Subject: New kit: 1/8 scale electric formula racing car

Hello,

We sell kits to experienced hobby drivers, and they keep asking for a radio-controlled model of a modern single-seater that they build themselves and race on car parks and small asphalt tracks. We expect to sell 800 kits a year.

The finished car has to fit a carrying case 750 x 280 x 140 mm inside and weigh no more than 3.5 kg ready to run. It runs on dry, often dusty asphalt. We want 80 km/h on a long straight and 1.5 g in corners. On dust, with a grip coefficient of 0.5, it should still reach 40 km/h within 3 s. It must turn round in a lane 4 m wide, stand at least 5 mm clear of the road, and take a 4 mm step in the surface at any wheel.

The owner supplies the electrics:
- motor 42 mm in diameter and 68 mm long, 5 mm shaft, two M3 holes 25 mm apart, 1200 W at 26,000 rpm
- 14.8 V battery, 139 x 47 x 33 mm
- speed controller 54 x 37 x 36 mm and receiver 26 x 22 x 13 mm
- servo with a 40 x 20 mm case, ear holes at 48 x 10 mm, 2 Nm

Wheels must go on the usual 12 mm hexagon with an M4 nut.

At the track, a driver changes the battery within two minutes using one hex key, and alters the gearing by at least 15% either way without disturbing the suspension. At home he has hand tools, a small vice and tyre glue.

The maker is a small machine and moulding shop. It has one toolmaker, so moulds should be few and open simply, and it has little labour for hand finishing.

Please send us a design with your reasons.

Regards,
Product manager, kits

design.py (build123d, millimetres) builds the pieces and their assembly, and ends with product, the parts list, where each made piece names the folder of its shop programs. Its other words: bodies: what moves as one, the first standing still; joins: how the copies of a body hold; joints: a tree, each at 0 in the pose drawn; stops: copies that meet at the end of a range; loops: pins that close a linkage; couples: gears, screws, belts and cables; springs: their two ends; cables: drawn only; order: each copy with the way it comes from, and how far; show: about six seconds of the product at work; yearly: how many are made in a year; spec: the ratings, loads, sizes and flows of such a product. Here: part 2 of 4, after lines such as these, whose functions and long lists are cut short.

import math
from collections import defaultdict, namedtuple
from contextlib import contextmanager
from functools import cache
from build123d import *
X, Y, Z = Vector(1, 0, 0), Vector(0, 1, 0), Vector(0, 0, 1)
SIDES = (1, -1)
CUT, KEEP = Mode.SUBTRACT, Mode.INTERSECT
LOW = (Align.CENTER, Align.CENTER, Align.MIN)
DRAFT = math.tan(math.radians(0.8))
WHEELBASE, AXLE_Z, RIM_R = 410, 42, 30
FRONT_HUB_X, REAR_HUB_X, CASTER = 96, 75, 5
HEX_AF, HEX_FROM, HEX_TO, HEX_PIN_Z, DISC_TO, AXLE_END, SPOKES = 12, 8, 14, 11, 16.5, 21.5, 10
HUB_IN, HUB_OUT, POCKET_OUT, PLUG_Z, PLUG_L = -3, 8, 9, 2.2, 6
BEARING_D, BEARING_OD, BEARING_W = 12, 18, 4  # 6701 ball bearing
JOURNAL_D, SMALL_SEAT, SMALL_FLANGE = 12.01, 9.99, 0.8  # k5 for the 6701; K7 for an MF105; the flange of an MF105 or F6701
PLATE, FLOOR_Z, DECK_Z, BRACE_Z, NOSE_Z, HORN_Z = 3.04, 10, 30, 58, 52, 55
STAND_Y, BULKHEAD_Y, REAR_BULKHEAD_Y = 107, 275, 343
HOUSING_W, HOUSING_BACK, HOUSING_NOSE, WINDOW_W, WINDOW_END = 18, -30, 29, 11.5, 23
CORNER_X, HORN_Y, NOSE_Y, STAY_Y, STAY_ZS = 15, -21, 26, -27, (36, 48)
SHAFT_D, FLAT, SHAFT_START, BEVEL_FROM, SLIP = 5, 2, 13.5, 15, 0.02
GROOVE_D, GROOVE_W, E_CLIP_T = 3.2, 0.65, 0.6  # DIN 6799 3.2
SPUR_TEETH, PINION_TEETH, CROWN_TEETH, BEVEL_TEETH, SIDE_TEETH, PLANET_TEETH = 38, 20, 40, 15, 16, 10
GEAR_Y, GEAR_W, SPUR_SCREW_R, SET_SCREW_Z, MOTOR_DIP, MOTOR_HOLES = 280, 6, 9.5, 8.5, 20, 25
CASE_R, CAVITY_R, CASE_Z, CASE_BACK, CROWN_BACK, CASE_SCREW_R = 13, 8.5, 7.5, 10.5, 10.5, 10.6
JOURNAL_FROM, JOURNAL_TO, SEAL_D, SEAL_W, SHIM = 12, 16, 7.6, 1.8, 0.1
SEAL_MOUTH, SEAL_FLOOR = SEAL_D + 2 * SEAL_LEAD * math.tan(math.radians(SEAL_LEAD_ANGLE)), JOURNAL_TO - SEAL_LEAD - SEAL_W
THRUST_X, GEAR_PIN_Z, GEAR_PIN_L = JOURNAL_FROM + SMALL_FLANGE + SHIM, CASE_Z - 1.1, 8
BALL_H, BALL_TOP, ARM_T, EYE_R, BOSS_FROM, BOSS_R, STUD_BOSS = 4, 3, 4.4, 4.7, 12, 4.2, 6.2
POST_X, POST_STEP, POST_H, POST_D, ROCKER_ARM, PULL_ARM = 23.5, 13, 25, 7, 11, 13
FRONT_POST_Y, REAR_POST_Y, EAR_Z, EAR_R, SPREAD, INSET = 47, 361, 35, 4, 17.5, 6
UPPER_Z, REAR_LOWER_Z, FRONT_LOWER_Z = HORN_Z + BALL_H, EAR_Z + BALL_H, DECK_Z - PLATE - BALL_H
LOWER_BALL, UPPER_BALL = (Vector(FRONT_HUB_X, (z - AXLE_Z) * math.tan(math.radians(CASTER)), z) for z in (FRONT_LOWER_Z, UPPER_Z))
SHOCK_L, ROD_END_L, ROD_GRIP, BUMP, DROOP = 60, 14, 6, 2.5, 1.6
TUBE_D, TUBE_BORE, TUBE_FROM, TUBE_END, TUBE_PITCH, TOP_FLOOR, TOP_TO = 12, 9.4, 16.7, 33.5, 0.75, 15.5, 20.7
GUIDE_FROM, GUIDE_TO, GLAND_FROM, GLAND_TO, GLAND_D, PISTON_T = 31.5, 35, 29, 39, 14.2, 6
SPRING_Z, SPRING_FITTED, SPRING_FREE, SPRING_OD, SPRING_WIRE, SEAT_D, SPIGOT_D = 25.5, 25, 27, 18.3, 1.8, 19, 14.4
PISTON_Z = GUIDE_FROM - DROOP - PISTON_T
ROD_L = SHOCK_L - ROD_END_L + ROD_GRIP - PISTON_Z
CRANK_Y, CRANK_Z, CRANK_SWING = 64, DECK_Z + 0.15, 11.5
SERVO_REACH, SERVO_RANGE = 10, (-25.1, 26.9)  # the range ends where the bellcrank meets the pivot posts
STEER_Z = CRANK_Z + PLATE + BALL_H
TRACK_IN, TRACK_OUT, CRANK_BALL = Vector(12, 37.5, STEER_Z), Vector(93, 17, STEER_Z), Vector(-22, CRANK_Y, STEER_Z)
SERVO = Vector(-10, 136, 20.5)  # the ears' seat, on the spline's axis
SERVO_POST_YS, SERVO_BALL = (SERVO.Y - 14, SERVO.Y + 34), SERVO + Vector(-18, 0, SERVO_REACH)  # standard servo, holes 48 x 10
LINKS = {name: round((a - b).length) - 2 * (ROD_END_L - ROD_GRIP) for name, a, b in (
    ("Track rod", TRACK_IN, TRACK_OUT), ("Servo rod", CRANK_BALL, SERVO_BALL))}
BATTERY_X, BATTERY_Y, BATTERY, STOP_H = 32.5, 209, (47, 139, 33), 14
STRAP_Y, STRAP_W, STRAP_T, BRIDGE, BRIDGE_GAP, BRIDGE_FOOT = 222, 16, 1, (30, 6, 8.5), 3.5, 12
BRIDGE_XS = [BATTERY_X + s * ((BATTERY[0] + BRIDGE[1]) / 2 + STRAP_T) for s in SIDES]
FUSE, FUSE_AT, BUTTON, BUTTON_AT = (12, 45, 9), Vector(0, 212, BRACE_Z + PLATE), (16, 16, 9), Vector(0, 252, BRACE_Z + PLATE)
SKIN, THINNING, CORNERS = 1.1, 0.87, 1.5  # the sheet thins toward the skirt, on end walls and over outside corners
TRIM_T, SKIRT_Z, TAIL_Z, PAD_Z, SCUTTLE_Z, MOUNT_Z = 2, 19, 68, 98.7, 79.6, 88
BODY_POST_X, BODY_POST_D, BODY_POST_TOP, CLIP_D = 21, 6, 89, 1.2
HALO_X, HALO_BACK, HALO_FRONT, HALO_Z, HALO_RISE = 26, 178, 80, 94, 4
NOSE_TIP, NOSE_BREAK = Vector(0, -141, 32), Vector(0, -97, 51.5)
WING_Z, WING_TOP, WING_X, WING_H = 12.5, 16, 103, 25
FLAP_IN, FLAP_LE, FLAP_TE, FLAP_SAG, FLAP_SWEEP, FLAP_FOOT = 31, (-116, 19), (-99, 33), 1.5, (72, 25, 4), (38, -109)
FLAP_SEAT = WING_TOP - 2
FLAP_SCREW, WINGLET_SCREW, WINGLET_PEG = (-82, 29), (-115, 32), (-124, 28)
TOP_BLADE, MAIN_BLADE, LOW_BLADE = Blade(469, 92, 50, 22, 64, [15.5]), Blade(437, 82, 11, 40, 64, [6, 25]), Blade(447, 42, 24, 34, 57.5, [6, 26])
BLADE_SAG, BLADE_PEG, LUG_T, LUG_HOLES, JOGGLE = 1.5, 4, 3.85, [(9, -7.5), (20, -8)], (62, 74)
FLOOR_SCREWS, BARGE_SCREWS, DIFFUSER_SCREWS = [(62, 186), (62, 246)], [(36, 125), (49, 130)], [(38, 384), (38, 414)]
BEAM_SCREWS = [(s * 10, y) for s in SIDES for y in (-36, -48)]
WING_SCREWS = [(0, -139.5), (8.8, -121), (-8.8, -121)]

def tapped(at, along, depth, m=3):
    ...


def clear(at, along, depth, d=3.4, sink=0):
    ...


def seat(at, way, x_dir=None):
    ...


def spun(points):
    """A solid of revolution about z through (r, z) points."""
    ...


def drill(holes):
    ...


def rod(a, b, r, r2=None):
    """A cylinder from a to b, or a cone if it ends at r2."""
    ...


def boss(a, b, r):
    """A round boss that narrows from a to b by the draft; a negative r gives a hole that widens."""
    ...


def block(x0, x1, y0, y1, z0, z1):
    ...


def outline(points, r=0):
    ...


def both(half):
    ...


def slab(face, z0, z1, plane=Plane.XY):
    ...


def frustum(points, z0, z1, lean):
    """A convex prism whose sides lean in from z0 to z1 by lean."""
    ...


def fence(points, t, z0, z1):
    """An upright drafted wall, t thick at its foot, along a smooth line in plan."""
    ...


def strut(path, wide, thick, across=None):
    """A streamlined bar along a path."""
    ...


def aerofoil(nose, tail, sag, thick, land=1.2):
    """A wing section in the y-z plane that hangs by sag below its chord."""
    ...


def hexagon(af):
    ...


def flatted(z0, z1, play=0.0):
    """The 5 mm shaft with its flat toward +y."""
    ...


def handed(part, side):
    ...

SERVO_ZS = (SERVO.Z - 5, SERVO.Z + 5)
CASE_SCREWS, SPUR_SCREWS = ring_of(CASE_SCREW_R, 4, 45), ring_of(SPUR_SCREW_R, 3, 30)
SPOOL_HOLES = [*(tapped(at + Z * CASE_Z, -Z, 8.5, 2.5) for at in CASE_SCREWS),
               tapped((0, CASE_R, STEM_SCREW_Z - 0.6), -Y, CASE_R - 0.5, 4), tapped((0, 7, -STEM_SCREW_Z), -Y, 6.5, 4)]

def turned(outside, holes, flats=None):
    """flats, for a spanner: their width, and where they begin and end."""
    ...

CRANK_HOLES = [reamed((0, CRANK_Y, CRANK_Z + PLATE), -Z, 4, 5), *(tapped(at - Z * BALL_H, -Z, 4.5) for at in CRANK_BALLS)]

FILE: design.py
def make_bellcrank(holes=CRANK_HOLES):  # its two radial edges meet the pivot posts at full lock
    post = Vector(POST_X, FRONT_POST_Y - CRANK_Y)
    edge = post.normalized().rotate(Axis.Z, -math.degrees(math.asin(POST_D / 2 / post.length)) - CRANK_SWING)
    fan, tip = [(edge.X * r, CRANK_Y + edge.Y * r) for r in (9, 33.5)] + [(15, TRACK_IN.Y - 4)], CRANK_BALL.X - 4
    with BuildPart() as p:
        add(slab(outline([(6, CRANK_Y + 6), *both(fan), (tip, CRANK_Y - 3.5), (tip, CRANK_Y + 4)][::-1], 2.5), CRANK_Z, CRANK_Z + PLATE))
        drill(holes)
    return p.part


def front_balls(side):
    return [Vector(side * at.Y, at.Z - AXLE_Z) for at in (UPPER_BALL, LOWER_BALL)]

REAR_BALLS = [Vector(0, UPPER_Z - AXLE_Z, -INSET), *(Vector(s * SPREAD, REAR_LOWER_Z - AXLE_Z, 0) for s in SIDES)]


def plug_holes(balls):
    return [tapped(c + Z * POCKET_OUT, -Z, 6.8, 10) for c in balls]


def carrier(balls, drilled):
    """A bearing barrel with a pocket for each pivot ball; z is the axle, y is up."""
    add(boss(Z * HUB_IN, Z * HUB_OUT, 11.3))
    for c in balls:
        line = c - Z * c.Z
        add(boss(line + Z * HUB_IN, c + Z * POCKET_OUT, 6.7))
        if c.Z:
            add(boss(line + Z * HUB_IN, c + Z * HUB_IN, 6.7))
        add(seat(Z * HUB_IN, Z, line) * frustum([(9, -2.1), (14, -2.1), (14, 2.1), (9, 2.1)], 0, 10.5 + c.Z, 0.15))
        add([Pos(c) * Solid.make_sphere(4.05), rod(c, c + Z * HUB_IN, 3, 3.4)], mode=CUT)
        add(rod(c + Z * 0.2, c + Z * POCKET_OUT, 4.4, 4.5), mode=CUT)
    tight = BEARING_OD / 2 - 0.03
    add([rod(Z * HUB_IN, Z * HUB_OUT, 8.3), rod(Z * HUB_IN, Z * (HUB_IN + BEARING_W), tight), rod(Z * (HUB_OUT - BEARING_W), Z * HUB_OUT, tight)], mode=CUT)
    drill(plug_holes(balls) if drilled else [])


STEER_EYE = Vector(TRACK_OUT.Y, STEER_Z - BALL_H - AXLE_Z, TRACK_OUT.X - FRONT_HUB_X)


def steering_holes(side):
    return [tapped((side * STEER_EYE.X, STEER_EYE.Y, STEER_EYE.Z), -Y, STUD_BOSS + 1)]


def make_steering_block(side, drilled=True):  # block, camber plate and steering arm in one piece
    x, top = STEER_EYE.X, STEER_EYE.Y - 0.3
    ring = lambda a, b, z, less: Wire.make_polygon([(a, top - less, z), (b, top - less, z), (b, top - 4.2 + less, z), (a, top - 4.2 + less, z)])
    with BuildPart() as p:
        add(Solid.make_loft([ring(4, x + 3, HUB_IN, 0), ring(4.2, 11, HUB_OUT - 1, 0.15)], True))
        add(rod(STEER_EYE, STEER_EYE - Y * STUD_BOSS, 3.6))
        for s in SIDES:
            add(boss((s * 10.2, 10.2, HUB_IN), (s * 10.2, 10.2, 5), 3.8))
            add(boss((s * 10.2, 10.2, HUB_IN), (s * 10.2, 10.2, 5), -1.5), mode=CUT)
        carrier(front_balls(1), drilled)
        drill(steering_holes(1) if drilled else [])
    return handed(p.part, side)


def make_rear_upright(drilled=True):
    with BuildPart() as p:
        carrier(REAR_BALLS, drilled)
    return p.part


PLUG_SOCKET, PLUG_SEAT, PLUG_OUTSIDE = 4, 7.1, [(4.5, 0), (5, 0.5), (5, PLUG_L)]


def make_plug():  # sets the ball's play, and stays by the friction of its thread in the nylon
    with BuildPart() as p:
        add(spun([(2.05, 0), *PLUG_OUTSIDE, (2.05, PLUG_L)]))
        add(rod(Z * 0, Z * 2, PLUG_SEAT / 2, PLUG_SEAT / 2 - 2), mode=CUT)
        add(slab(hexagon(PLUG_SOCKET), 0, PLUG_L), mode=CUT)
    return p.part



RELIEF_D, RELIEF_W = 2.3, 1.3
STUD_FROM = ROD_END_L - RELIEF_W - ROD_GRIP
GLAND_SEAT, GLAND_TAP, TUBE_CORE, MEMBRANE_T = 5.6, TUBE_END + 0.3, 11.3, 0.6
TUBE_OUTSIDE = [(TUBE_D / 2 - 0.4, TUBE_FROM), (TUBE_D / 2, TUBE_FROM + 0.4), (TUBE_D / 2, TUBE_END - 0.4), (TUBE_D / 2 - 0.4, TUBE_END)]
TOP_OUTSIDE = [(1.2, STUD_FROM), (1.5, STUD_FROM + 0.3), (1.5, ROD_END_L), (GLAND_D / 2 - 0.5, ROD_END_L), (GLAND_D / 2, ROD_END_L + 0.5), (GLAND_D / 2, TOP_TO)]
TUBE_FLATS = (11, GLAND_FROM - 3.5, GLAND_FROM)


def make_shock_body():  # a thin spanner holds it while the knurled top and cap are tightened
    return turned(TUBE_OUTSIDE, [clear(Z * TUBE_END, -Z, TUBE_END - TUBE_FROM + 1, TUBE_BORE)], TUBE_FLATS)


def make_shock_top():
    with BuildPart() as p:
        add(spun([(0, STUD_FROM), *TOP_OUTSIDE, (TUBE_D / 2, TOP_TO), (TUBE_D / 2, TUBE_FROM), (TUBE_CORE / 2, TUBE_FROM), (TUBE_CORE / 2, TOP_FLOOR), (0, TOP_FLOOR)]))
        add(Pos(Z * ROD_END_L) * make_ring(RELIEF_D, 4, -RELIEF_W), mode=CUT)
    return p.part


def dome(t):
    """The membrane's outside, or with t its inside."""
    with BuildPart() as p:
        Cone(4.7 - t, 4.4 - t, 4.7 - t, align=LOW)
        fillet(p.edges().group_by(Axis.Z)[-1], 2 - t)
    return Pos(Z * TOP_FLOOR) * p.part


def make_membrane():  # the air behind it takes up the rod's volume; its rim is squeezed by 0.2 mm
    with BuildPart() as p:
        add([dome(0), rod(Z * TOP_FLOOR, Z * (TUBE_FROM + 0.2), TUBE_CORE / 2 - 0.15)])
        add(dome(MEMBRANE_T), mode=CUT)
    return p.part


def make_shock_cap():
    core = TUBE_CORE / 2
    with BuildPart() as p:
        add(spun([(TUBE_D / 2, GLAND_FROM), (GLAND_D / 2, GLAND_FROM), (GLAND_D / 2, GLAND_TO), (1.6, GLAND_TO), (1.6, GUIDE_TO + SEAL_W),
                  (GLAND_SEAT / 2, GUIDE_TO + SEAL_W), (GLAND_SEAT / 2, GUIDE_TO), (core, GUIDE_TO), (core, GLAND_TAP), (TUBE_D / 2, GLAND_TAP)]))
    return p.part


GUIDE_OUTSIDE = [(TUBE_BORE / 2 - 0.02, GUIDE_FROM), (TUBE_BORE / 2 - 0.02, TUBE_END), (5.5, TUBE_END), (5.5, GUIDE_TO)]


def make_rod_guide():
    return turned(GUIDE_OUTSIDE, [clear(Z * GUIDE_TO, -Z, 5, 3.1)])


COLLAR_OUTSIDE = [(SEAT_D / 2, SPRING_Z - 3.5), (SEAT_D / 2, SPRING_Z), (SPIGOT_D / 2, SPRING_Z), (SPIGOT_D / 2, SPRING_Z + 1.5)]
COLLAR_RING_Z, COLLAR_GROOVE = SPRING_Z - 1.75, (TUBE_D + 1.7, 1.3)


def make_collar():  # knurled; it sets the ride height, and an O-ring on the thread keeps it there
    with BuildPart() as p:
        add(turned(COLLAR_OUTSIDE, [clear(Z * (SPRING_Z + 1.5), -Z, 6, TUBE_D)]))
        with Locations(Z * COLLAR_RING_Z):
            Cylinder(COLLAR_GROOVE[0] / 2, COLLAR_GROOVE[1], mode=CUT)
    return p.part


CUP_Z, CUP_FLOOR, CUP_SLEEVE = SPRING_Z + SPRING_FITTED, SHOCK_L - ROD_END_L, 6.2
SPRING_CUP_OUTSIDE = [(4.7, GLAND_TO + BUMP), (4.7, CUP_Z - 1.5), (SPIGOT_D / 2, CUP_Z - 1.5), (SPIGOT_D / 2, CUP_Z), (SEAT_D / 2, CUP_Z), (SEAT_D / 2, CUP_Z + 1.5)]


def make_spring_cup():  # it sits over the rod end's shank
    with BuildPart() as p:
        add(turned(SPRING_CUP_OUTSIDE, [clear(Z * CUP_FLOOR, -Z, 7, 3.1)]))
        add(rod(Z * CUP_FLOOR, Z * SHOCK_L, CUP_SLEEVE / 2), mode=CUT)
    return p.part


PISTON_OUTSIDE = [(TUBE_BORE / 2 - 0.05, PISTON_Z), (TUBE_BORE / 2 - 0.05, PISTON_Z + PISTON_T)]
PISTON_HOLES = [tapped(Z * (PISTON_Z + PISTON_T), -Z, PISTON_T + 1.5), *(clear((s * 3.2, 0, PISTON_Z), Z, PISTON_T + 1, 1.4) for s in SIDES)]


def make_piston():
    return turned(PISTON_OUTSIDE, PISTON_HOLES)


def make_shock_rod():  # the piston and the rod end are run tight onto the ends of its threads
    return turned([(1.5, PISTON_Z), (1.5, PISTON_Z + ROD_L)], [])


def make_spring():
    with BuildPart() as p:
        Cylinder(SPRING_OD / 2, SPRING_FITTED, align=LOW)
        Cylinder(SPRING_OD / 2 - SPRING_WIRE, SPRING_FITTED, align=LOW, mode=CUT)
    return p.part


# ---- Wheels ----

RIM_WALL, FLANGE_T, FLANGE_H, TYRE_WALL, BEAD_W, BEAD_H, RIB_W = 1.6, 1.2, 2, 2.7, 4.5, 2.4, 1.4
SPOKE_RIB_W, SPOKE_RIB_H = 2.2, 3.5  # a rib behind each spoke, from the hub to the barrel


def bead_seat(edge, way):
    """The channel for one of the tyre's beads: a flange outside the tyre's edge, and a rib inside it."""
    return [(RIM_R + h, edge + way * z) for h, z in [(FLANGE_H, -FLANGE_T), (FLANGE_H, -0.2), (0, 0), (0, BEAD_W), (1, BEAD_W + 0.2), (1, BEAD_W + RIB_W - 0.2), (0, BEAD_W + RIB_W)]]


def make_rim(span):
    inner, outer, bore = span[0] - FLANGE_T, span[1] + FLANGE_T, RIM_R - RIM_WALL
    with BuildPart() as p:
        add(spun([*bead_seat(span[0], 1), *bead_seat(span[1], -1)[::-1], (bore + 0.3, outer),
                  (bore + 0.2, outer - 5), (bore - 0.5, outer - 5.5), (bore - 0.7, outer - 9.5), (bore - 1.2, outer - 10), (bore - 1.6, DISC_TO),
                  (2.1, DISC_TO), (2.1, HEX_TO), (bore - 1.6, HEX_TO), (bore - 0.4, HEX_TO - 3), (bore + 0.1, inner)]))
        add(boss(Z * HEX_TO, Z * (HEX_FROM + 1), 9))
        add(frustum([(v.X, v.Y) for v in hexagon(HEX_AF + 0.25).vertices().sort_by(lambda v: math.atan2(v.Y, v.X))], HEX_FROM + 1, HEX_TO, 0.07), mode=CUT)
        window = outline([(10, -1.2), (25.2, -6.2), (26.2, 0), (25.2, 6.2), (10, 1.2)], 0.8)
        with PolarLocations(0, SPOKES):
            add(slab(window, HEX_TO, DISC_TO), mode=CUT)
        rib = [(8, -SPOKE_RIB_W / 2), (bore, -SPOKE_RIB_W / 2), (bore, SPOKE_RIB_W / 2), (8, SPOKE_RIB_W / 2)]
        with PolarLocations(0, SPOKES, 180 / SPOKES):
            add(frustum(rib, HEX_TO, HEX_TO - SPOKE_RIB_H, 0.1))
    return p.part


def tyre_section(span, t):
    """The tyre's outside, or with t its inside, filled to the axis."""
    a, b, r = span[0] + t, span[1] - t, AXLE_Z - t
    with BuildSketch(Plane.XZ) as s:
        with BuildLine():
            Polyline((r - 1.8, a), (0, a), (0, b), (r - 1.8, b))
            ThreePointArc((r - 1.8, b), (r, (a + b) / 2), (r - 1.8, a))
        make_face()
        fillet([v for v in s.vertices() if v.X > 1], 6.5 - t)
    return Solid.revolve(s.sketch.face(), 360, Axis.Z)


def make_tyre(span):
    with BuildPart() as p:
        add(tyre_section(span, 0))
        add(tyre_section(span, TYRE_WALL), mode=CUT)
        for edge, way in zip(span, SIDES):
            add(spun([(RIM_R + h, edge + way * z) for h, z in [(-1, 1), (-1, BEAD_W), (BEAD_H - 1, BEAD_W), (BEAD_H + 1, 1)]]))
        add(rod(Z * span[0], Z * span[1], RIM_R + SLIP), mode=CUT)
    return p.part


def foam_span(span):
    return [edge + way * (BEAD_W + RIB_W) for edge, way in zip(span, SIDES)]


def make_foam(span):  # it lies between the rim's ribs and carries the tread, which squeezes its edges
    (a, b), r = foam_span(span), AXLE_Z - TYRE_WALL
    return spun([(RIM_R, a), (r, a), (r, b), (RIM_R, b)])


# ---- Body ----

def finer(rows):
    """Adds a row on the smooth curve between each two: a loft through few sections bulges."""
    ends = [[2 * u - v for u, v in zip(*pair)] for pair in (rows[:2], rows[:-3:-1])]
    padded = [ends[0], *rows, ends[1]]
    between = [[(9 * (b + c) - a - d) / 16 for a, b, c, d in zip(*padded[k:k + 4])] for k in range(len(rows) - 1)]
    return [row for pair in zip(rows, between) for row in pair] + rows[-1:]

def hood(rows, t=0.0, lean=3, ruled=False, foot=SKIRT_Z, front=0, back=0, rake=0.05):
    """A drafted body, t inside its skin, through rows (y, x, half width, top, shoulder width, shoulder height). front, back: the radii round its ends."""
    slope, rings, rows = math.tan(math.radians(lean)), [], rows if ruled else finer(rows)
    for k, (y, x, w, top, rx, rz) in enumerate(rows):
        end, before, after = (k == len(rows) - 1) - (k == 0), rows[max(k - 1, 0)], rows[min(k + 1, len(rows) - 1)]
        wall = lambda i: t * math.hypot(1, (after[i] - before[i]) / (after[0] - before[0]) * (not end))
        w, top, rx, rz = w - wall(2), top - wall(3), rx - t, rz - t
        at = lambda dx, z: Vector(x + dx, y + end * (rake * (top - z) - t * THINNING), z)
        edges, base = [], w + slope * (top - rz - foot) + t * (1 - THINNING) * (foot == SKIRT_Z)
        for s in SIDES:
            a, b, corner = at(s * w, top - rz), at(s * (w - rx), top), at(s * (w - slope * rz), top)
            edges += [Edge.make_line(at(s * base, foot), a), Edge.make_bezier(a, a + (corner - a) * 0.55, b + (corner - b) * 0.55, b)]
        rings.append(Wire([*edges[:2], Edge.make_line(at(w - rx, top), at(rx - w, top)), edges[3].reversed(), edges[2].reversed(), Edge.make_line(at(-base, foot), at(base, foot))]))
    body = Solid.make_loft(rings, ruled)
    for k, r in ((0, front), (-1, back)):
        if r:
            body = body.fillet(r - t * CORNERS, body.faces().sort_by(Axis.Y)[k].edges().sort_by(Axis.Z)[1:])
    return body


NOSE_ROWS = [(y, 0, w, top, r, r) for y, w, top, r in [
    (-151, 9, 27.5, 4), (-146, 12.8, 29.8, 4), (NOSE_TIP.Y, 14.5, NOSE_TIP.Z, 4), (NOSE_BREAK.Y, 16.5, NOSE_BREAK.Z, 4), (-72, 18.5, 59, 4), (-52, 19.5, 64.5, 4),
    (-37, 21, 69, 4), (-16, 21.5, 74.5, 4), (20, 22, 81, 4), (65, 24.5, SCUTTLE_Z, 4), (88, 25.5, SCUTTLE_Z, 4), (128, 29.5, SCUTTLE_Z, 4), (150, 37, SCUTTLE_Z, 6),
    (180, 42, SCUTTLE_Z, 11), (212, 41, SCUTTLE_Z, 15), (240, 35, 78, 18), (270, 26.5, 74, 16), (300, 18, 69, 11), (325, 11, 64, 7)]]
POD_ROWS = [(110, 0, 84, 77.5, 9, 9), (150, 0, 85, 77, 11, 10), (180, 0, 85, 74.5, 21, 15), (210, 0, 84, 71, 28, 18), (240, 0, 78, 67.5, 34, 21),
            (270, 0, 66.5, 66.5, 33, 22), (298, 0, 53, 67, 24, 20), (325, 0, 43, TAIL_Z, 14, 13), (350, 0, 40, TAIL_Z, 11, 9), (375, 0, 39, TAIL_Z, 9, 7)]
POD_FRONT = Plane((0, 122, 60), z_dir=(-0.25, 1, -0.22))
POD_FACET = Plane((31, 133, 73), z_dir=(0.73, -0.58, 0.36))  # fills the corner between the pod's front and the nose
OUTLET_ROWS = [(280, 38, 6, 57, 5, 5), (300, 37.5, 9, 66.5, 7.5, 7), (325, 36.5, 10, 70.5, 8, 7), (350, 36, 10, 71, 8, 6), (376, 35.5, 10, 71, 8, 6)]
PAD_ROWS = [(y, 0, w, top, 6, 5) for y, w, top in [(149, 24.5, 88), (175, 19.5, PAD_Z), (236, 19, PAD_Z), (264, 7, 90)]]
SPINE_ROWS = [(222, 0, 15, 98, 12, 12), (258, 0, 13.5, 96.5, 11, 12), (296, 0, 11, 87.5, 9, 10), (335, 0, 8, 77, 6.5, 7), (374, 0, 6, 70.5, 5, 4)]
FIN_ROWS = [(y, 0, 3.4, top, 3.2, 3.2) for y, top in [(233.5, 118), (255, 118), (404, 77)]]
MOUNT_ROWS = [(134, 26, 3.5, 74), (152, 26, 4.2, 81.5), (170, 24.5, 6.7, MOUNT_Z), (196, 24.5, 6.7, MOUNT_Z), (222, 25, 4, 74)]
BLISTER_ROWS = [(y, 0, w, top, 3.6, 3.2) for y, w, top in [(42, 3.9, 79), (55, 4, 85), (64, 3.9, 85.5)]]
AIRBOX_ROWS = [(178, 0, 11.5, 118, 4.5, 4.5), (186, 0, 12.5, 119.5, 5, 5), (218, 0, 12.5, 120, 5, 5), (227, 0, 10.5, 118.5, 4.5, 4.5)]
HELMET, HELMET_R, COCKPIT_Z, COCKPIT_R = Vector(0, 151, 87), 15, 71.5, 3
TRIM_R = 6.5  # the router's cutter rounds the corners of the trim line
TRIM_LINE = [(-165, 22), (-143, 24), (-101, 30), (-33, 38), (-30, 65), (20, 74), (65, 74), (65, 40), (130.5, 39), (146, 71), (210, 52), (292, 33), (312, 36),
             (350, 63), (369, 63), (369, 78), (400, 72), (400, 95), (420, 95)]


def side_pod(t):
    with BuildPart() as p:
        add(hood([(y, x, w + t * (1 - THINNING) * (y < 250), *rest) for y, x, w, *rest in POD_ROWS], t))
        split(bisect_by=Plane.YZ)
        split(bisect_by=POD_FRONT.offset(t * (1 + THINNING) / 2))
        front = p.faces().sort_by(Axis.Y)[0]
        fillet([e for e in front.edges() if e.center().X > 1 and e.center().Z > SKIRT_Z + 1], 5 - t * CORNERS)
        add(block(0, 60, 95, 145, SKIRT_Z, 73).split(POD_FACET.offset(-t * THINNING), Keep.BOTTOM))
        add(hood(OUTLET_ROWS, t))
        mirror(about=Plane.YZ)
    return p.part


def cockpit(t):
    """The recess round the driver, which flares into the deck."""
    rings, r = [], COCKPIT_R - t
    arc = [(COCKPIT_R - r * math.cos(a), SCUTTLE_Z - COCKPIT_R + r * math.sin(a)) for a in map(math.radians, (10, 35, 60))]
    for out, z in [(t - 1, COCKPIT_Z - t), *arc, (arc[-1][0] + 3, arc[-1][1] + 1.1)]:
        plan = outline(both([(16.5 + out, 93 - out), (21 + out, 165)]), 4 + out)
        rings.append((Pos(0, 0, z) * plan).outer_wire())
    return Solid.make_loft(rings, True)


@cache
def body_form(t):
    """The body's outside, or with t its inside, down to the skirt that is trimmed off."""
    with BuildPart() as p:
        add(side_pod(t))
        add(hood(NOSE_ROWS, t, ruled=True, front=3.3))
        add(cockpit(t), mode=CUT)
        add(hood(PAD_ROWS, t, 22, True, 69, front=4, rake=0.25))
        add(hood(SPINE_ROWS, t, 15, foot=58))
        add(hood(FIN_ROWS, t, 4, True, front=2.9, rake=0.2))
        add(hood(BLISTER_ROWS, t, 18, True, 70, back=2.5, rake=0.2))
        for s in SIDES:
            add(hood([(y, s * x, w, top, 3.2, 3.2) for y, x, w, top in MOUNT_ROWS], t, 3, True, 62))
        with BuildSketch(Plane.XZ) as helmet:
            with BuildLine():
                r = HELMET_R - t
                brow = Vector(r, 0).rotate(Axis.Z, 4)
                Polyline(brow, (r + 1.5, -20), (0, -20), (0, r))
                RadiusArc((0, r), brow, r)
            make_face()
        add(Pos(HELMET) * Solid.revolve(helmet.sketch.face(), 360, Axis.Z))
    return p.part


def offcut():
    """In y and z: what the router takes off the formed shell."""
    with BuildSketch() as s:
        Polygon(*TRIM_LINE, (TRIM_LINE[-1][0], 0), (TRIM_LINE[0][0], 0), align=None)
        turns = [b for a, b, c in zip(TRIM_LINE, TRIM_LINE[1:], TRIM_LINE[2:]) if (Vector(b) - a).cross(Vector(c) - b).Z < 0]
        fillet([v for v in s.vertices() if (round(v.X), round(v.Y)) in turns], TRIM_R)
    return s.face()


NOSE_WAY = (NOSE_BREAK - NOSE_TIP).normalized()
NOSE_UP = X.cross(NOSE_WAY)
NOSE_SPOTS = [NOSE_TIP + NOSE_WAY * k for k in (13, 21, 29)]
HALO_FEET = [Vector(0, HALO_FRONT, SCUTTLE_Z), *(Vector(s * HALO_X, HALO_BACK, MOUNT_Z) for s in SIDES)]
SHELL_HOLES = [*(clear(at, -NOSE_UP, 2, d) for at, d in zip(NOSE_SPOTS, (3.4, 5.5, 3.4))), *(clear(at, -Z, 2, 2.4) for at in HALO_FEET),
               *(clear((s * BODY_POST_X, REAR_BULKHEAD_Y, TAIL_Z), -Z, 2, BODY_POST_D + 0.3) for s in SIDES)]


def make_shell():
    with BuildPart() as p:
        add(body_form(0))
        add(slab(offcut(), -100, 100, Plane.YZ), mode=CUT)
        add(body_form(SKIN), mode=CUT)
        drill(SHELL_HOLES)
    return p.part


def airbox_form(t, foot):
    return hood(AIRBOX_ROWS, t, ruled=True, foot=foot, front=3, back=3)


def make_airbox():
    with BuildPart() as p:
        add(airbox_form(0, PAD_Z))
        add(airbox_form(SKIN, PAD_Z - 1), mode=CUT)
    return p.part


HALO_PLANE = Plane((0, HALO_BACK, HALO_Z), x_dir=X, z_dir=Z.rotate(Axis.X, -HALO_RISE))


def make_halo():
    reach = HALO_BACK - HALO_FRONT
    with BuildPart() as p:
        with BuildLine(HALO_PLANE) as hoop:
            FilletPolyline((HALO_X, 0), (HALO_X, -70), (0, -100), (-HALO_X, -70), (-HALO_X, 0), radius=24)
        add(strut(hoop.wire(), 6.4, 4, X))
        web = [(6.5, -reach - 2.6), (9, -91), (14, -84.5), (20, -77.5), (10, -85)]
        add(slab(outline(both(web)), -1.4, 1.4, HALO_PLANE))
        top = HALO_PLANE.from_local_coords((0, -reach, 0)).Z
        rows = [(SCUTTLE_Z, 2.7, 2.2), (88, 3.2, 2.3), (95, 4.5, 2.4), (top, 6.2, 2.5)]
        add(Solid.make_loft([Wire(Edge.make_ellipse(a, b, Plane((0, HALO_FRONT, z)))) for z, a, b in rows]))
        for at in HALO_FEET[1:]:
            add([boss(at + Z * (HALO_Z - MOUNT_Z), at, 3.4), rod(at + Z * (HALO_Z - MOUNT_Z), at + Z * (HALO_Z - MOUNT_Z + 2.2), 3.4, 2.4)])
        add([rod(at, at + Z * 5.8, 0.9) for at in HALO_FEET], mode=CUT)
    return p.part


CLIP_Z = TAIL_Z + CLIP_D / 2 + 0.1
BODY_POST_Z = NOSE_Z + PLATE
BODY_POST_OUTSIDE = [(4.2, BODY_POST_Z), (4.2, TAIL_Z - SKIN - 0.05), (BODY_POST_D / 2, TAIL_Z - SKIN - 0.05), (BODY_POST_D / 2, BODY_POST_TOP - 2.2),
                     (2.4, BODY_POST_TOP - 0.8), (1.2, BODY_POST_TOP)]
BODY_POST_HOLES = [tapped(Z * BODY_POST_Z, Z, 9)]


def make_body_post(holes=BODY_POST_HOLES):
    return turned(BODY_POST_OUTSIDE, holes + [clear((0, -BODY_POST_D / 2, CLIP_Z + 2.6 * k), Y, 7, 1.3) for k in range(7)])


# ---- Floors and wings ----

TRIM_TOP = FLOOR_Z + TRIM_T


def screw_holes(spots, z0, z1):
    add([rod((x, y, z0), (x, y, z1), 1.7) for x, y in spots], mode=CUT)


def make_side_floor(side):
    with BuildPart() as p:
        add(fence([(59, 141.5), (72, 158), (80, 183), (80.5, 208), (76, 234), (67, 260), (58.5, 280), (51, 298)], 2.8, TRIM_TOP, 60))
        add(slab(outline([(135, 60), (160, 60), (210, 55), (300, 36), (300, 70), (135, 70)]), 0, 100, Plane.YZ), mode=CUT)
        with BuildSketch(Plane.XY.offset(FLOOR_Z)):
            with BuildLine():
                Spline((61, 139.5), (76, 156), (84, 177), (87, 204), tangents=[(1, 0.9), (0, 1)])
                Polyline((87, 204), (87, 301), (48, 301), (57, 276), (57, 139.5), (61, 139.5))
            make_face()
            with Locations((BRIDGE_XS[0] - 1.5, STRAP_Y)):
                RectangleRounded(BRIDGE[1] + 6, BRIDGE[0] + 2, 1, mode=CUT)
        extrude(amount=TRIM_T)
        screw_holes(FLOOR_SCREWS, FLOOR_Z, TRIM_TOP)
    return handed(p.part, side)


def make_bargeboard(side):
    with BuildPart() as p:
        add(fence([(87, 145), (67, 125), (46, 109), (23, 98)], 2.2, TRIM_TOP, 34))
        add(slab(outline([(20, 29), (47, 33), (72, 19), (90, 17), (90, 40), (20, 40)]), -160, -90, Plane.XZ), mode=CUT)
        add(fence([(70, 141), (57, 128), (44, 118.5), (29, 112)], 2.2, TRIM_TOP, 37.5))
        add(slab(outline([(21, 94), (48, 105), (70, 122), (90, 146), (69.8, 146), (60, 137), (38, 134), (29.5, 128), (28, 116)], 1.5), FLOOR_Z, TRIM_TOP))
        screw_holes(BARGE_SCREWS, FLOOR_Z, TRIM_TOP)
    return handed(p.part, side)


TUNNEL_ROWS = [(305, 74, 4.5, 16, 3.5, 3), (322, 68, 7.5, 21, 6, 6), (345, 60, 9, 27, 6, 6), (372, 55, 8, 29.5, 5, 5), (400, 53.5, 7, 29.5, 4, 4), (432, 53.5, 7, 29.5, 4, 4)]
DIFFUSER_END = 429


def tunnel(t):
    return hood(TUNNEL_ROWS, t, 6, foot=FLOOR_Z - (t > 0))


def make_diffuser(side):
    with BuildPart() as p:
        add(slab(outline([(47, 301.5), (87, 301.5), (87, 370), (68.5, 374), (68.5, 434), (33, 434), (33, 372), (46, 355)], 1), FLOOR_Z, TRIM_TOP))
        add(tunnel(0))
        add(Pos(74.5, 307.5, TRIM_TOP) * spun([(0, 0), (5.8, 0), (5.4, 1.2), (4, 2), (0, 2.3)]))
        add(seat((66, 367, TRIM_TOP), Y) * spun([(0, 0), (1.1, 0.6), (1.7, 2), (1.9, 5), (1.9, 66), (0, 66)]))
        add(tunnel(TRIM_T - 0.2), mode=CUT)
        add(block(0, 100, DIFFUSER_END, 450, 0, 50), mode=CUT)
        screw_holes(DIFFUSER_SCREWS, FLOOR_Z, TRIM_TOP)
    return handed(p.part, side)


BEAM_LINE, BEAM_T = [(-160, WING_TOP), (-106, WING_TOP), (-56, DECK_Z), (-20, DECK_Z)], 2.5
BEAM_HOLES = [clear(at - NOSE_UP * SKIN, -NOSE_UP, 5.5, d) for at, d in zip(NOSE_SPOTS, (4, 3.5, 4))]  # for M3 and M2.5 heat-set inserts


def over(line, rise=0):
    """All that lies above a line in y and z."""
    return slab(outline([*((y, z + rise) for y, z in line), (line[-1][0], 150), (line[0][0], 150)]), -120, 120, Plane.YZ)


def nose_tower(t):
    """The tower that the body's nose is screwed to, or with t its hollow. Its walls keep the wing's nuts from turning."""
    tower = frustum(both([(5.9 - t, t - 136.6), (5.9 - t, -108 - t)]), WING_TOP - (t > 0), 50, 0.5)
    return tower.split(Plane(NOSE_TIP - NOSE_UP * (SKIN + 2.25 * t), z_dir=NOSE_UP), Keep.BOTTOM)


def make_nose_beam(holes=BEAM_HOLES):
    with BuildPart() as p:
        for s in SIDES:
            add(fence([(s * 11.8, -140), (s * 14, -100), (s * 16, -60), (s * 16.8, -32)], 2.2, WING_TOP, 42))
            add(fence([(s * 3.6, -109), (s * 4.4, -32)], 2, WING_TOP, 42))
        add(over([(-150, 23), (-101, 33), (-56, 40), (-20, 37)]), mode=CUT)
        add(slab(outline(both([(7, -146), (13.2, -141), (15.4, -100), (17.4, -60), (18.2, -31)])), 0, 50) - over(BEAM_LINE, BEAM_T))
        add(over(BEAM_LINE), mode=KEEP)
        add(nose_tower(0))
        add(nose_tower(1.8), mode=CUT)
        screw_holes(BEAM_SCREWS + WING_SCREWS, 0, 50)
        drill(holes)
    return p.part


def endplate_x(z):
    """The inner face of the front wing's drafted endplate."""
    return WING_X + DRAFT * (z - WING_Z)


WING_HOLES = [clear((s * (WING_X + 2.5), *at), -s * X, 3, d) for s in SIDES for at, d in ((FLAP_SCREW, 2.4), (WINGLET_SCREW, 2.4), (WINGLET_PEG, 2.1))] + [
    clear((x, y, WING_Z), Z, WING_TOP - WING_Z + 1, sink=6.8) for x, y in WING_SCREWS]


def make_front_wing(holes=WING_HOLES):
    shape = [(0, 0), (0, 1), (0.15, 2.1), (0.4, 2.6), (0.44, 3.5), (1, 3.5), (1, 0)]
    stations = [(FLAP_IN - 1, -143.5, -114), (60, -137.5, -96), (85, -131.5, -87), (WING_X + 1, -126.5, -82)]
    with BuildPart() as p:
        add(Solid.make_loft([Wire.make_polygon([(x, a + (b - a) * u, WING_Z + h) for u, h in shape]) for x, a, b in stations], True))
        add(Solid.make_loft([Wire.make_polygon([(x, a, WING_Z), (x, a, WING_Z + 1), (x, a + 4.5, WING_TOP), (x, -116, WING_TOP), (x, -116, WING_Z)]) for x, a in ((0, -151), (3, -151), (FLAP_IN, -143.5))], True))
        add(fence([(WING_X + 1.2, -127.5), (WING_X + 1.2, -75)], 2.4, WING_Z, WING_Z + WING_H))
        add(fence([(WING_X + 1.25, -76), (WING_X + 3, -70), (110.5, -65)], 2.3, WING_Z, WING_Z + WING_H))
        add(slab(outline([(WING_X + 1, -127), (111.5, -123), (111.5, -65.5), (106, -70), (WING_X + 1, -75)]), WING_Z, WING_Z + 1.5))
        add(fence([(69.5, -134), (70.5, -120), (72.5, -109)], 2.2, WING_Z, 35))
        add(boss((*FLAP_FOOT, WING_Z), (*FLAP_FOOT, WING_TOP), 3.8))
        add([rod((*FLAP_FOOT, WING_Z), (*FLAP_FOOT, WING_TOP), 1.2, 1.3), boss((*FLAP_FOOT, WING_Z), (*FLAP_FOOT, FLAP_SEAT), 2.3)], mode=CUT)
        mirror(about=Plane.YZ)
        drill(holes)
    return p.part


FLAP_END = endplate_x(FLAP_SCREW[1] - 6)
FLAP_LAND = -74.5  # the trailing corner is squared off here for the gate


def flap_holes(side):
    return [clear((side * FLAP_END, *FLAP_SCREW), -side * X, 5.5, 1.8)]


def make_flap(side, drilled=True):
    sweep = Vector(FLAP_SWEEP) * ((FLAP_END - FLAP_IN) / FLAP_SWEEP[0])
    part_way = lambda u, thick: Pos(X * FLAP_IN + sweep * u) * aerofoil(FLAP_LE, FLAP_TE, FLAP_SAG, thick, 1.6)
    with BuildPart() as p:
        add(Solid.extrude(part_way(0, 2.6), sweep))
        add(Solid.extrude(Face(Wire.make_circle(1.1, Plane(Vector(FLAP_IN, *FLAP_TE) + sweep * 0.4, z_dir=X))), sweep * 0.6))
        add(Solid.make_loft([part_way(u, thick).outer_wire() for u, thick in ((0.85, 2), (0.92, 7), (1, 7))], True))
        with BuildSketch():
            with BuildLine():
                Spline((FLAP_IN, -113), (34.5, -103.5), (43, -96), (56, -90))
                Polyline((56, -90), (56, -70), (20, -70), (20, -113), (FLAP_IN, -113))
            make_face()
        extrude(amount=50, mode=CUT)
        split(bisect_by=Plane.XZ.offset(-FLAP_LAND))
        add(boss((*FLAP_FOOT, 22.6), (*FLAP_FOOT, WING_TOP), 2.3))
        add(rod((*FLAP_FOOT, WING_TOP), (*FLAP_FOOT, WING_TOP + 5.2), 0.9), mode=CUT)
        drill(flap_holes(1) if drilled else [])
    return handed(p.part, side)


WINGLET_X, WINGLET_END = 84, endplate_x(WINGLET_PEG[1] - 2)


def make_winglet(side):
    face = WINGLET_X + 1.8
    with BuildPart() as p:
        add(slab(outline([(-129.5, 21), (-129.5, 35.5), (-109.5, 36), (-109.5, 29), (-120, 22)], 1), WINGLET_X, face, Plane.YZ))
        ends = ((face, 0, 2.6), (WINGLET_END, 0.3, 2))
        add(Solid.make_loft([(Pos(x, 0, 0) * aerofoil((-128 + e, 27 + e / 2), (-111 - e, 34.5 - e / 2), 1, t, t - 0.8)).outer_wire() for x, e, t in ends], True))
        add(boss((face, *WINGLET_SCREW), (WINGLET_END, *WINGLET_SCREW), 2.2))
        add(rod((WINGLET_END - 6, *WINGLET_SCREW), (WINGLET_END, *WINGLET_SCREW), 0.9), mode=CUT)
        add([boss((face, *WINGLET_PEG), (WINGLET_END, *WINGLET_PEG), 1.5), rod((WINGLET_END, *WINGLET_PEG), (WINGLET_END + 2, *WINGLET_PEG), 1)])
    return handed(p.part, side)


def blade_place(blade):
    return Pos(0, blade.y, blade.z) * Rot(blade.pitch, 0, 0)


def camber(blade, y):
    return Vector(0, y, -4 * BLADE_SAG * y / blade.chord * (1 - y / blade.chord))


def blade_holes(blade):
    holes = [tapped(camber(blade, y) + X * s * blade.half, -s * X, 7) for s in SIDES for y in blade.screws]
    return holes + [clear((s * HOUSING_W, *at), -s * X, LUG_T + 1) for s in SIDES for at in LUG_HOLES if blade is LOW_BLADE]


def make_blade(blade, drilled=True):
    section = lambda x, thick: (Pos(x, 0, 0) * aerofoil((0, 0), (blade.chord, 0), BLADE_SAG, thick)).outer_wire()
    w = blade.half
    with BuildPart() as p:
        add(Solid.make_loft([section(x, t) for x, t in ((0, 3), (w - 10, 3), (w - 6, 4.3), (w, 4.3))], True))
        for y in blade.screws:
            add(seat(camber(blade, y) + X * w, -X) * spun([(0, 0), (2.7, 0), (2.7, 7.5), (0.6, 11), (0, 11)]))
        if blade is TOP_BLADE:
            add(seat(camber(blade, BLADE_PEG) + X * (w - 3), X) * spun([(0, 0), (1.4, 0), (1.4, 3 + TRIM_T), (0, 3 + TRIM_T)]))
        if blade is LOW_BLADE:
            add(frustum([(HOUSING_W - LUG_T - 0.05, 4.5), (HOUSING_W + 0.08, 4.5), (HOUSING_W + 0.08, 24.5), (HOUSING_W - LUG_T - 0.05, 24.5)], -1, -11.5, 0.15))
        mirror(about=Plane.YZ)
        drill(blade_holes(blade) if drilled else [])
    return p.part


def on_blade(blade, point):
    return (blade_place(blade) * Pos(point)).position


ENDPLATE_LINE = [(LOW_BLADE.half, 20), (LOW_BLADE.half, JOGGLE[0]), (MAIN_BLADE.half, JOGGLE[1]), (MAIN_BLADE.half, 120)]
ENDPLATE_SCREWS = [on_blade(b, camber(b, y) + X * b.half) for b in (TOP_BLADE, MAIN_BLADE, LOW_BLADE) for y in b.screws]


def make_endplate(side):
    with BuildPart() as p:
        add(slab(outline([*ENDPLATE_LINE, *((x + TRIM_T, z) for x, z in ENDPLATE_LINE[::-1])], 0), -520, -420, Plane.XZ))
        add(slab(outline([(508, 111), (490, 102), (488, 111), (448, 111), (435, 77), (446, 59), (446, 41), (453, 31), (477, 37), (489, 67), (495, 76)], 0.8), 0, 100, Plane.YZ), mode=KEEP)
        add([rod(at, at + X * TRIM_T, 1.7) for at in ENDPLATE_SCREWS], mode=CUT)
        peg = on_blade(TOP_BLADE, camber(TOP_BLADE, BLADE_PEG) + X * TOP_BLADE.half)
        add(rod(peg, peg + X * TRIM_T, 1.5), mode=CUT)
    return handed(p.part, side)


STAY_SCREWS = [Vector(0, WHEELBASE - STAY_Y, z) for z in STAY_ZS] + [on_blade(LOW_BLADE, (0, *at)) for at in LUG_HOLES]
STAY_HOLES = [clear((at.Y, at.Z, PLATE), -Z, 4) for at in STAY_SCREWS]


def make_wing_stay(holes=STAY_HOLES):
    with BuildPart() as p:
        add(slab(outline([(433, 31), (458, 33.5), (474, 40), (471, 47.5), (456, 41.8), (442, 38), (441.5, 52.5), (433, 52.5)], 2.5), 0, PLATE))
        drill(holes)
    return p.part


# ---- Bought parts ----

def keyed(profile, top, af):
    """A turned part with a hexagon socket in its top."""
    with BuildPart() as p:
        add(profile)
        add(slab(hexagon(af), top - 0.55 * af - 0.2, top + 1), mode=CUT)
    return p.part


def make_button_screw(length):
    return keyed(spun([(0, -length), (1.15, -length), (1.5, 0.35 - length), (1.5, 0), (2.85, 0), (2.85, 0.3), (2.3, 1.1), (1.3, 1.65), (0, 1.65)]), 1.65, 2)

def make_flanged_screw(length):
    return keyed(spun([(0, -length), (1.15, -length), (1.5, 0.35 - length), (1.5, 0), (3.45, 0), (3.45, 0.6), (2.6, 0.7), (1.3, 1.65), (0, 1.65)]), 1.65, 2)


def make_sunk_screw(length, m=3):
    return keyed(spun([(0, -length), (0.4 * m, -length), (m / 2, 0.3 - length), (m / 2, -0.62 * m), (1.12 * m, 0), (0, 0)]), 0, m - 1)


def make_set_screw(length):
    return keyed(spun([(0, -length), (1.5, -length), (2, 0.5 - length), (2, 0), (0, 0)]), 0, 2)


def make_tapping_screw():
    return spun([(0, -6.5), (0.2, -6.5), (1.1, -4.7), (1.1, 0), (2.1, 0), (2.1, 1), (1.4, 1.8), (0, 1.8)])


def make_lock_nut():
    return slab(hexagon(5.5), 0, 2.4) + rod(Z * 2.4, Z * 4, 2.6, 2.2) - rod(Z * 0, Z * 4, 1.5)


def make_wheel_nut():
    return slab(hexagon(7), 0.8, 4.6) + spun([(0, 0), (4.75, 0), (4.75, 0.6), (3.4, 1.4), (0, 1.4)]) - rod(Z * 0, Z * 5, 2)


def make_pin(d, length):
    return spun([(0, 0), (d / 2 - 0.2, 0), (d / 2, 0.2), (d / 2, length - 0.2), (d / 2 - 0.2, length), (0, length)])


def make_ball_stud(thread):
    stud = spun([(0, -thread), (1.5, -thread), (1.5, 0), (3.25, 0), (3.25, 0.5), (1.5, 0.7), (1.5, 2), (0, 2)])
    return keyed(stud + Pos(0, 0, BALL_H) * Solid.make_sphere(3), BALL_H + 2.8, 2)


def make_through_ball():
    neck = spun([(0, 0), (3.25, 0), (3.25, 0.5), (2, 0.7), (2, BALL_H + BALL_TOP), (0, BALL_H + BALL_TOP)])
    return neck + Pos(0, 0, BALL_H) * Solid.make_sphere(3) - rod(-Z, Z * 9, 1.55)


def make_e_clip():
    return make_ring(GROOVE_D, 7, E_CLIP_T) - block(-1.35, 1.35, -4, 0, 0, 1)


def make_pivot_ball():
    return keyed(spun([(0, -22), (2.5, -22), (2.5, -8), (1.75, -7), (1.75, 0), (0, 0)]) + Solid.make_sphere(4), 3.7, 2.5)


def make_ring(bore, outside, width):
    return spun([(bore / 2, width), (outside / 2, width), (outside / 2, 0), (bore / 2, 0)])


def make_race(bore, outside, width, step=SMALL_FLANGE, flange=0):
    """A ring of a flanged ball bearing; the flange bears on z = 0."""
    ring = Pos(-Z * step) * make_ring(bore, outside, width)
    return ring + make_ring(bore, flange, -step) if flange else ring


def make_small_screw(length):
    return keyed(spun([(0, -length), (1.25, -length), (1.25, 0), (2.35, 0), (2.35, 0.3), (1.9, 1), (1.1, 1.5), (0, 1.5)]), 1.5, 1.5)


def make_o_ring(bore, cord=1.5):
    return Solid.make_torus((bore + cord) / 2, cord / 2)


def make_insert(m):
    return make_ring(m, m + 1, -4)


def make_link(name):
    return rod(Z * 0, -Z * LINKS[name], 1.5)


def make_clip():
    with BuildLine() as wire:
        Line((0, 7), (0, -9))
        JernArc((0, -9), (0, -1), 3, 215)
        Spline(wire.line.edges()[-1] @ 1, (3.1, -3.6), (3.65, 0), (2.9, 3.4), (4.2, 6.5), tangents=[wire.line.edges()[-1] % 1, (0.6, 1)])
    return Solid.sweep(Face(Wire.make_circle(CLIP_D / 2, Plane((0, 7, 0), z_dir=Y))), wire.wire())


MOTOR_L = 68


def make_motor():
    can = spun([(0, -MOTOR_L), (19, -MOTOR_L), (21, 2 - MOTOR_L), (21, 0), (6, 0), (6, 2), (2.55, 2), (2.55, -MOTOR_L + 4), (0, -MOTOR_L + 4)])
    return can - [rod((0, s * MOTOR_HOLES / 2, 0), (0, s * MOTOR_HOLES / 2, -6), 1.5) for s in SIDES] - rod(-Z * 30, -Z * 10, 8.1)


def make_motor_shaft():
    return rod(-Z * 60, Z * 6, SHAFT_D / 2) + flatted(6, 18) + rod(-Z * 29.9, -Z * 10.1, 8)


def make_servo():
    case = block(-8, 18, -10, 30, -10, 10) + block(-3, 0, -17, 37, -10, 10)
    ears = [rod((-3, y - SERVO.Y, z - SERVO.Z), (0, y - SERVO.Y, z - SERVO.Z), 1.7) for y in SERVO_POST_YS for z in SERVO_ZS]
    return case - ears - rod(-X * 8, X * 2, 3.05) - rod(-X * 4, -X * 1, 5.1)


def make_servo_horn():
    face, reach = SERVO_BALL.X + BALL_H - SERVO.X, SERVO_REACH
    with BuildPart() as p:
        with BuildSketch(Plane.YZ.offset(face)):
            SlotCenterPoint((0, reach / 2), (0, 0), 8)
        extrude(amount=5)
        add([rod(X * face, X * 1.5, 3), rod(-X * 3.9, -X * 1.1, 5)])
        add(rod((face, 0, reach), (face + 5, 0, reach), 1.5), mode=CUT)
    return p.part


def make_case(size):
    with BuildPart() as p:
        Box(*size, align=LOW)
        fillet(p.edges().filter_by(Axis.Z), 2)
    return p.part


def make_button():
    return make_case(BUTTON) + rod(Z * BUTTON[2], Z * (BUTTON[2] + 2), 4)


def make_strap():
    """It runs over the battery and round the bar of each anchor."""
    spans = [(BATTERY_X, BATTERY[0], BRIDGE_GAP, BATTERY[2]), *((x, BRIDGE[1], BRIDGE_GAP, BRIDGE[2]) for x in BRIDGE_XS)]
    with BuildPart() as p:
        for t, mode in ((STRAP_T, Mode.ADD), (0, CUT)):
            add([block(x - w / 2 - t, x + w / 2 + t, -STRAP_W / 2, STRAP_W / 2, low - t, high + t) for x, w, low, high in spans], mode=mode)
        with Locations((BATTERY_X, 0)):
            Box(*BATTERY, align=LOW, mode=CUT)
    return p.part


# ---- Assembly: each copy's place, the body that it moves with, and its way in ----
# Screws and studs in metal go in with threadlocker, which the joins don't list

PLACES, BODIES, STEPS = defaultdict(list), defaultdict(list, frame=[]), [[]]
JOINS, JOINTS, LOOPS, COUPLES, STOPS, SPRINGS = [], [], [], [], [], []
HOME = Location()
NAMES = {1: "left", -1: "right"}


def way_in(way, travel=30):
    return {"path": [list(v) for v in way]} if isinstance(way, list) else {"from": list(way), "travel": travel}


def place(piece, at, body="frame"):
    PLACES[piece].append(at)
    BODIES[body].append(copy := f"{piece}-{len(PLACES[piece])}")
    return copy


def fit(piece, at=HOME, way=Z, body="frame", travel=30, **held):
    """Puts one copy in; held names its joins, such as press=[other copy]."""
    copy = place(piece, at, body)
    STEPS[-1].append({"put": [copy], **way_in(way, travel)})
    JOINS.extend([copy, other, how] for how, others in held.items() for other in others)
    return copy


def tuck(piece, at, body, how):
    """Puts in a soft ring or band that takes its shape in place."""
    STEPS[-1].append({"put": [copy := place(piece, at, body)], "in_place": how})
    return copy


def unit(parts, way, travel=30):
    """Puts in the fixed and the moving part of a bought unit."""
    STEPS[-1].append({"put": (copies := [place(*part) for part in parts]), **way_in(way, travel)})
    return copies


@contextmanager
def group(name, way, travel=60):
    STEPS.append([])
    yield
    steps = STEPS.pop()
    STEPS[-1] += [{"group": name, "steps": steps}, {"put": ["@" + name], **way_in(way, travel)}]


def screw(kind, at, way, body="frame", travel=12):
    return fit(kind, seat(at, way), way, body, travel)


def from_below(kind, spots, z=FLOOR_Z):
    for x, y in spots:
        screw(kind, (x, y, z - PLATE), -Z, travel=32)


def ball(thread, centre, way=Z, body="frame"):
    return screw(f"Ball stud {thread}", Vector(centre) - way * BALL_H, way, body)


def bearing(size, at, way, outer, inner, travel=30, seated=None):
    rings = unit([(f"Bearing {size} outer", at, outer), (f"Bearing {size} inner", at, inner)], way, travel)
    JOINS.extend([[rings[0], seated, "press"]] if seated else [])
    return rings


def set_screw(at, z, body="centre shaft"):
    """It bears on the flat of a shaft along the z of the frame at."""
    fit("Set screw M4x4", at * seat((0, FLAT + 4, z), Y), Plane(at).y_dir, body, 8)


def joint(name, kind, on, at, axis, **more):
    JOINTS.append({"name": name, "type": kind, "on": on, "moves": name, "at": list(at), "axis": list(axis), **more})


def loop(a, b, at, axis, **more):
    LOOPS.append({"between": [a, b], "at": list(at), "axis": list(axis), **more})


def mesh(follows, drive, ratio, follower, driver):
    COUPLES.append({"follows": follows, "drive": drive, "ratio": ratio, "between": [follower, driver]})


def on_side(v, side):
    v = Vector(v)
    return Vector(side * v.X, v.Y, v.Z)


def across(x, y, side):
    """A frame on an axle's line: z points out to that side, y up."""
    return seat((x, y, AXLE_Z), X * side, Y * side)


def eye(centre, toward, axis):
    """A frame at a ball: x points along the rod, z along the stud."""
    along = (toward - centre).normalized()
    return seat(centre, axis - along * along.dot(axis), along)


def output(side, body):
    """An output cup goes through its seal, and is pinned behind its side gear."""
    at, name = across(0, WHEELBASE, side), f"{NAMES[side]} output"
    fit("O-ring 5", at * Pos(0, 0, SEAL_FLOOR + SEAL_W / 2), X * side, body)
    fit("Output cup", at, X * side, name)
    fit("Gear pin", at * seat((-GEAR_PIN_L / 2, 0, GEAR_PIN_Z), X), [-Y * 7.5, -X * side * 20] if side < 0 else -Y, name, 20)
    joint(name, "hinge", body, (side * 8, WHEELBASE, AXLE_Z), X)
    return fit("Side gear", at, -X * side, name)


def differential(gear, body):
    """Returns its case and its crown gear."""
    case = fit("Differential case", gear, body=body)
    near = output(1, body)
    fit("Set screw M4x4", gear * seat((CASE_R - 0.2, 0, -GEAR_PIN_Z), X), -Y, body, 8)
    planets = [fit("Planet gear", gear * Rot(0, k * 90, 0) * Rot(0, 0, 180 / PLANET_TEETH), -X, f"planet {NAMES[k]}") for k in SIDES]
    fit("Cross pin", gear * Rot(0, 90, 0) * Pos(0, 0, -12), -Y, body, press=[case])
    with group("differential lid", -X):
        crown = fit("Crown gear", gear, body=body)
        far = output(-1, body)
    for k, planet in zip(SIDES, planets):
        joint(f"planet {NAMES[k]}", "hinge", body, (0, WHEELBASE - k * 6, AXLE_Z), -Y * k)
        mesh(f"planet {NAMES[k]}", "left output", -SIDE_TEETH / PLANET_TEETH, planet, near)
    mesh("right output", "planet left", PLANET_TEETH / SIDE_TEETH, far, planets[0])
    return case, crown


def solid_axle(gear, body):
    """Returns its hub and its crown gear."""
    spool = fit("Solid axle", gear, body=body)
    for h, length in zip(SPOOL_HOLES[-2:], (10, 4)):
        fit(f"Set screw M4x{length}", gear * seat((0, FLAT + length, h.at.Z), Y), Z, body, 14)
    crown = fit("Crown gear", gear, X, body)
    for k in SIDES:
        fit("Output cup", across(0, 0, k), X * k, body)
    return spool, crown


def on_shaft(y, side):
    """A frame on a pinion shaft: z points from its axle to the car's middle, y up."""
    return seat((0, y, AXLE_Z), Y * side, -X * side)


def axle_unit(end, y, side, inside):
    """An axle housing with its axle and bevel pinion; inside builds what carries the crown gear."""
    gear, body, out, aft = across(0, y, side), f"{end} axle", X * side, Y * side
    housing = fit("Axle housing", Pos(0, y, 0) * Rot(0, 0, 90 - 90 * side))
    bearing("5x10", seat((0, y + side * WINDOW_END, AXLE_Z), aft), [-aft * 6, Z * 30], "frame", "centre shaft", seated=housing)
    joint(body, "hinge", "frame", (0, y, AXLE_Z), X)
    with group(f"{end} axle", Z):
        carrier_, crown = inside(gear, body)
        for at in CASE_SCREWS:
            fit("Countersunk screw M2.5x8", gear * Pos(at + Z * CROWN_BACK), out, body, 12)
        for k, holder in ((side, crown), (-side, carrier_)):
            at = across(0, y, k)
            fit("Mesh shim", at * Pos(0, 0, JOURNAL_FROM), X * k, body)  # shut in behind its bearing; moved to the crown gear's side, it closes the mesh
            JOINS.append([bearing("12x18 flanged", at * Pos(0, 0, THRUST_X), X * k, "frame", body)[1], holder, "press"])
    pinion = fit("Bevel pinion", on_shaft(y, side), [-out * 2.2, Z * 30], "centre shaft")
    mesh(body, "centre shaft", -BEVEL_TEETH / CROWN_TEETH, crown, pinion)
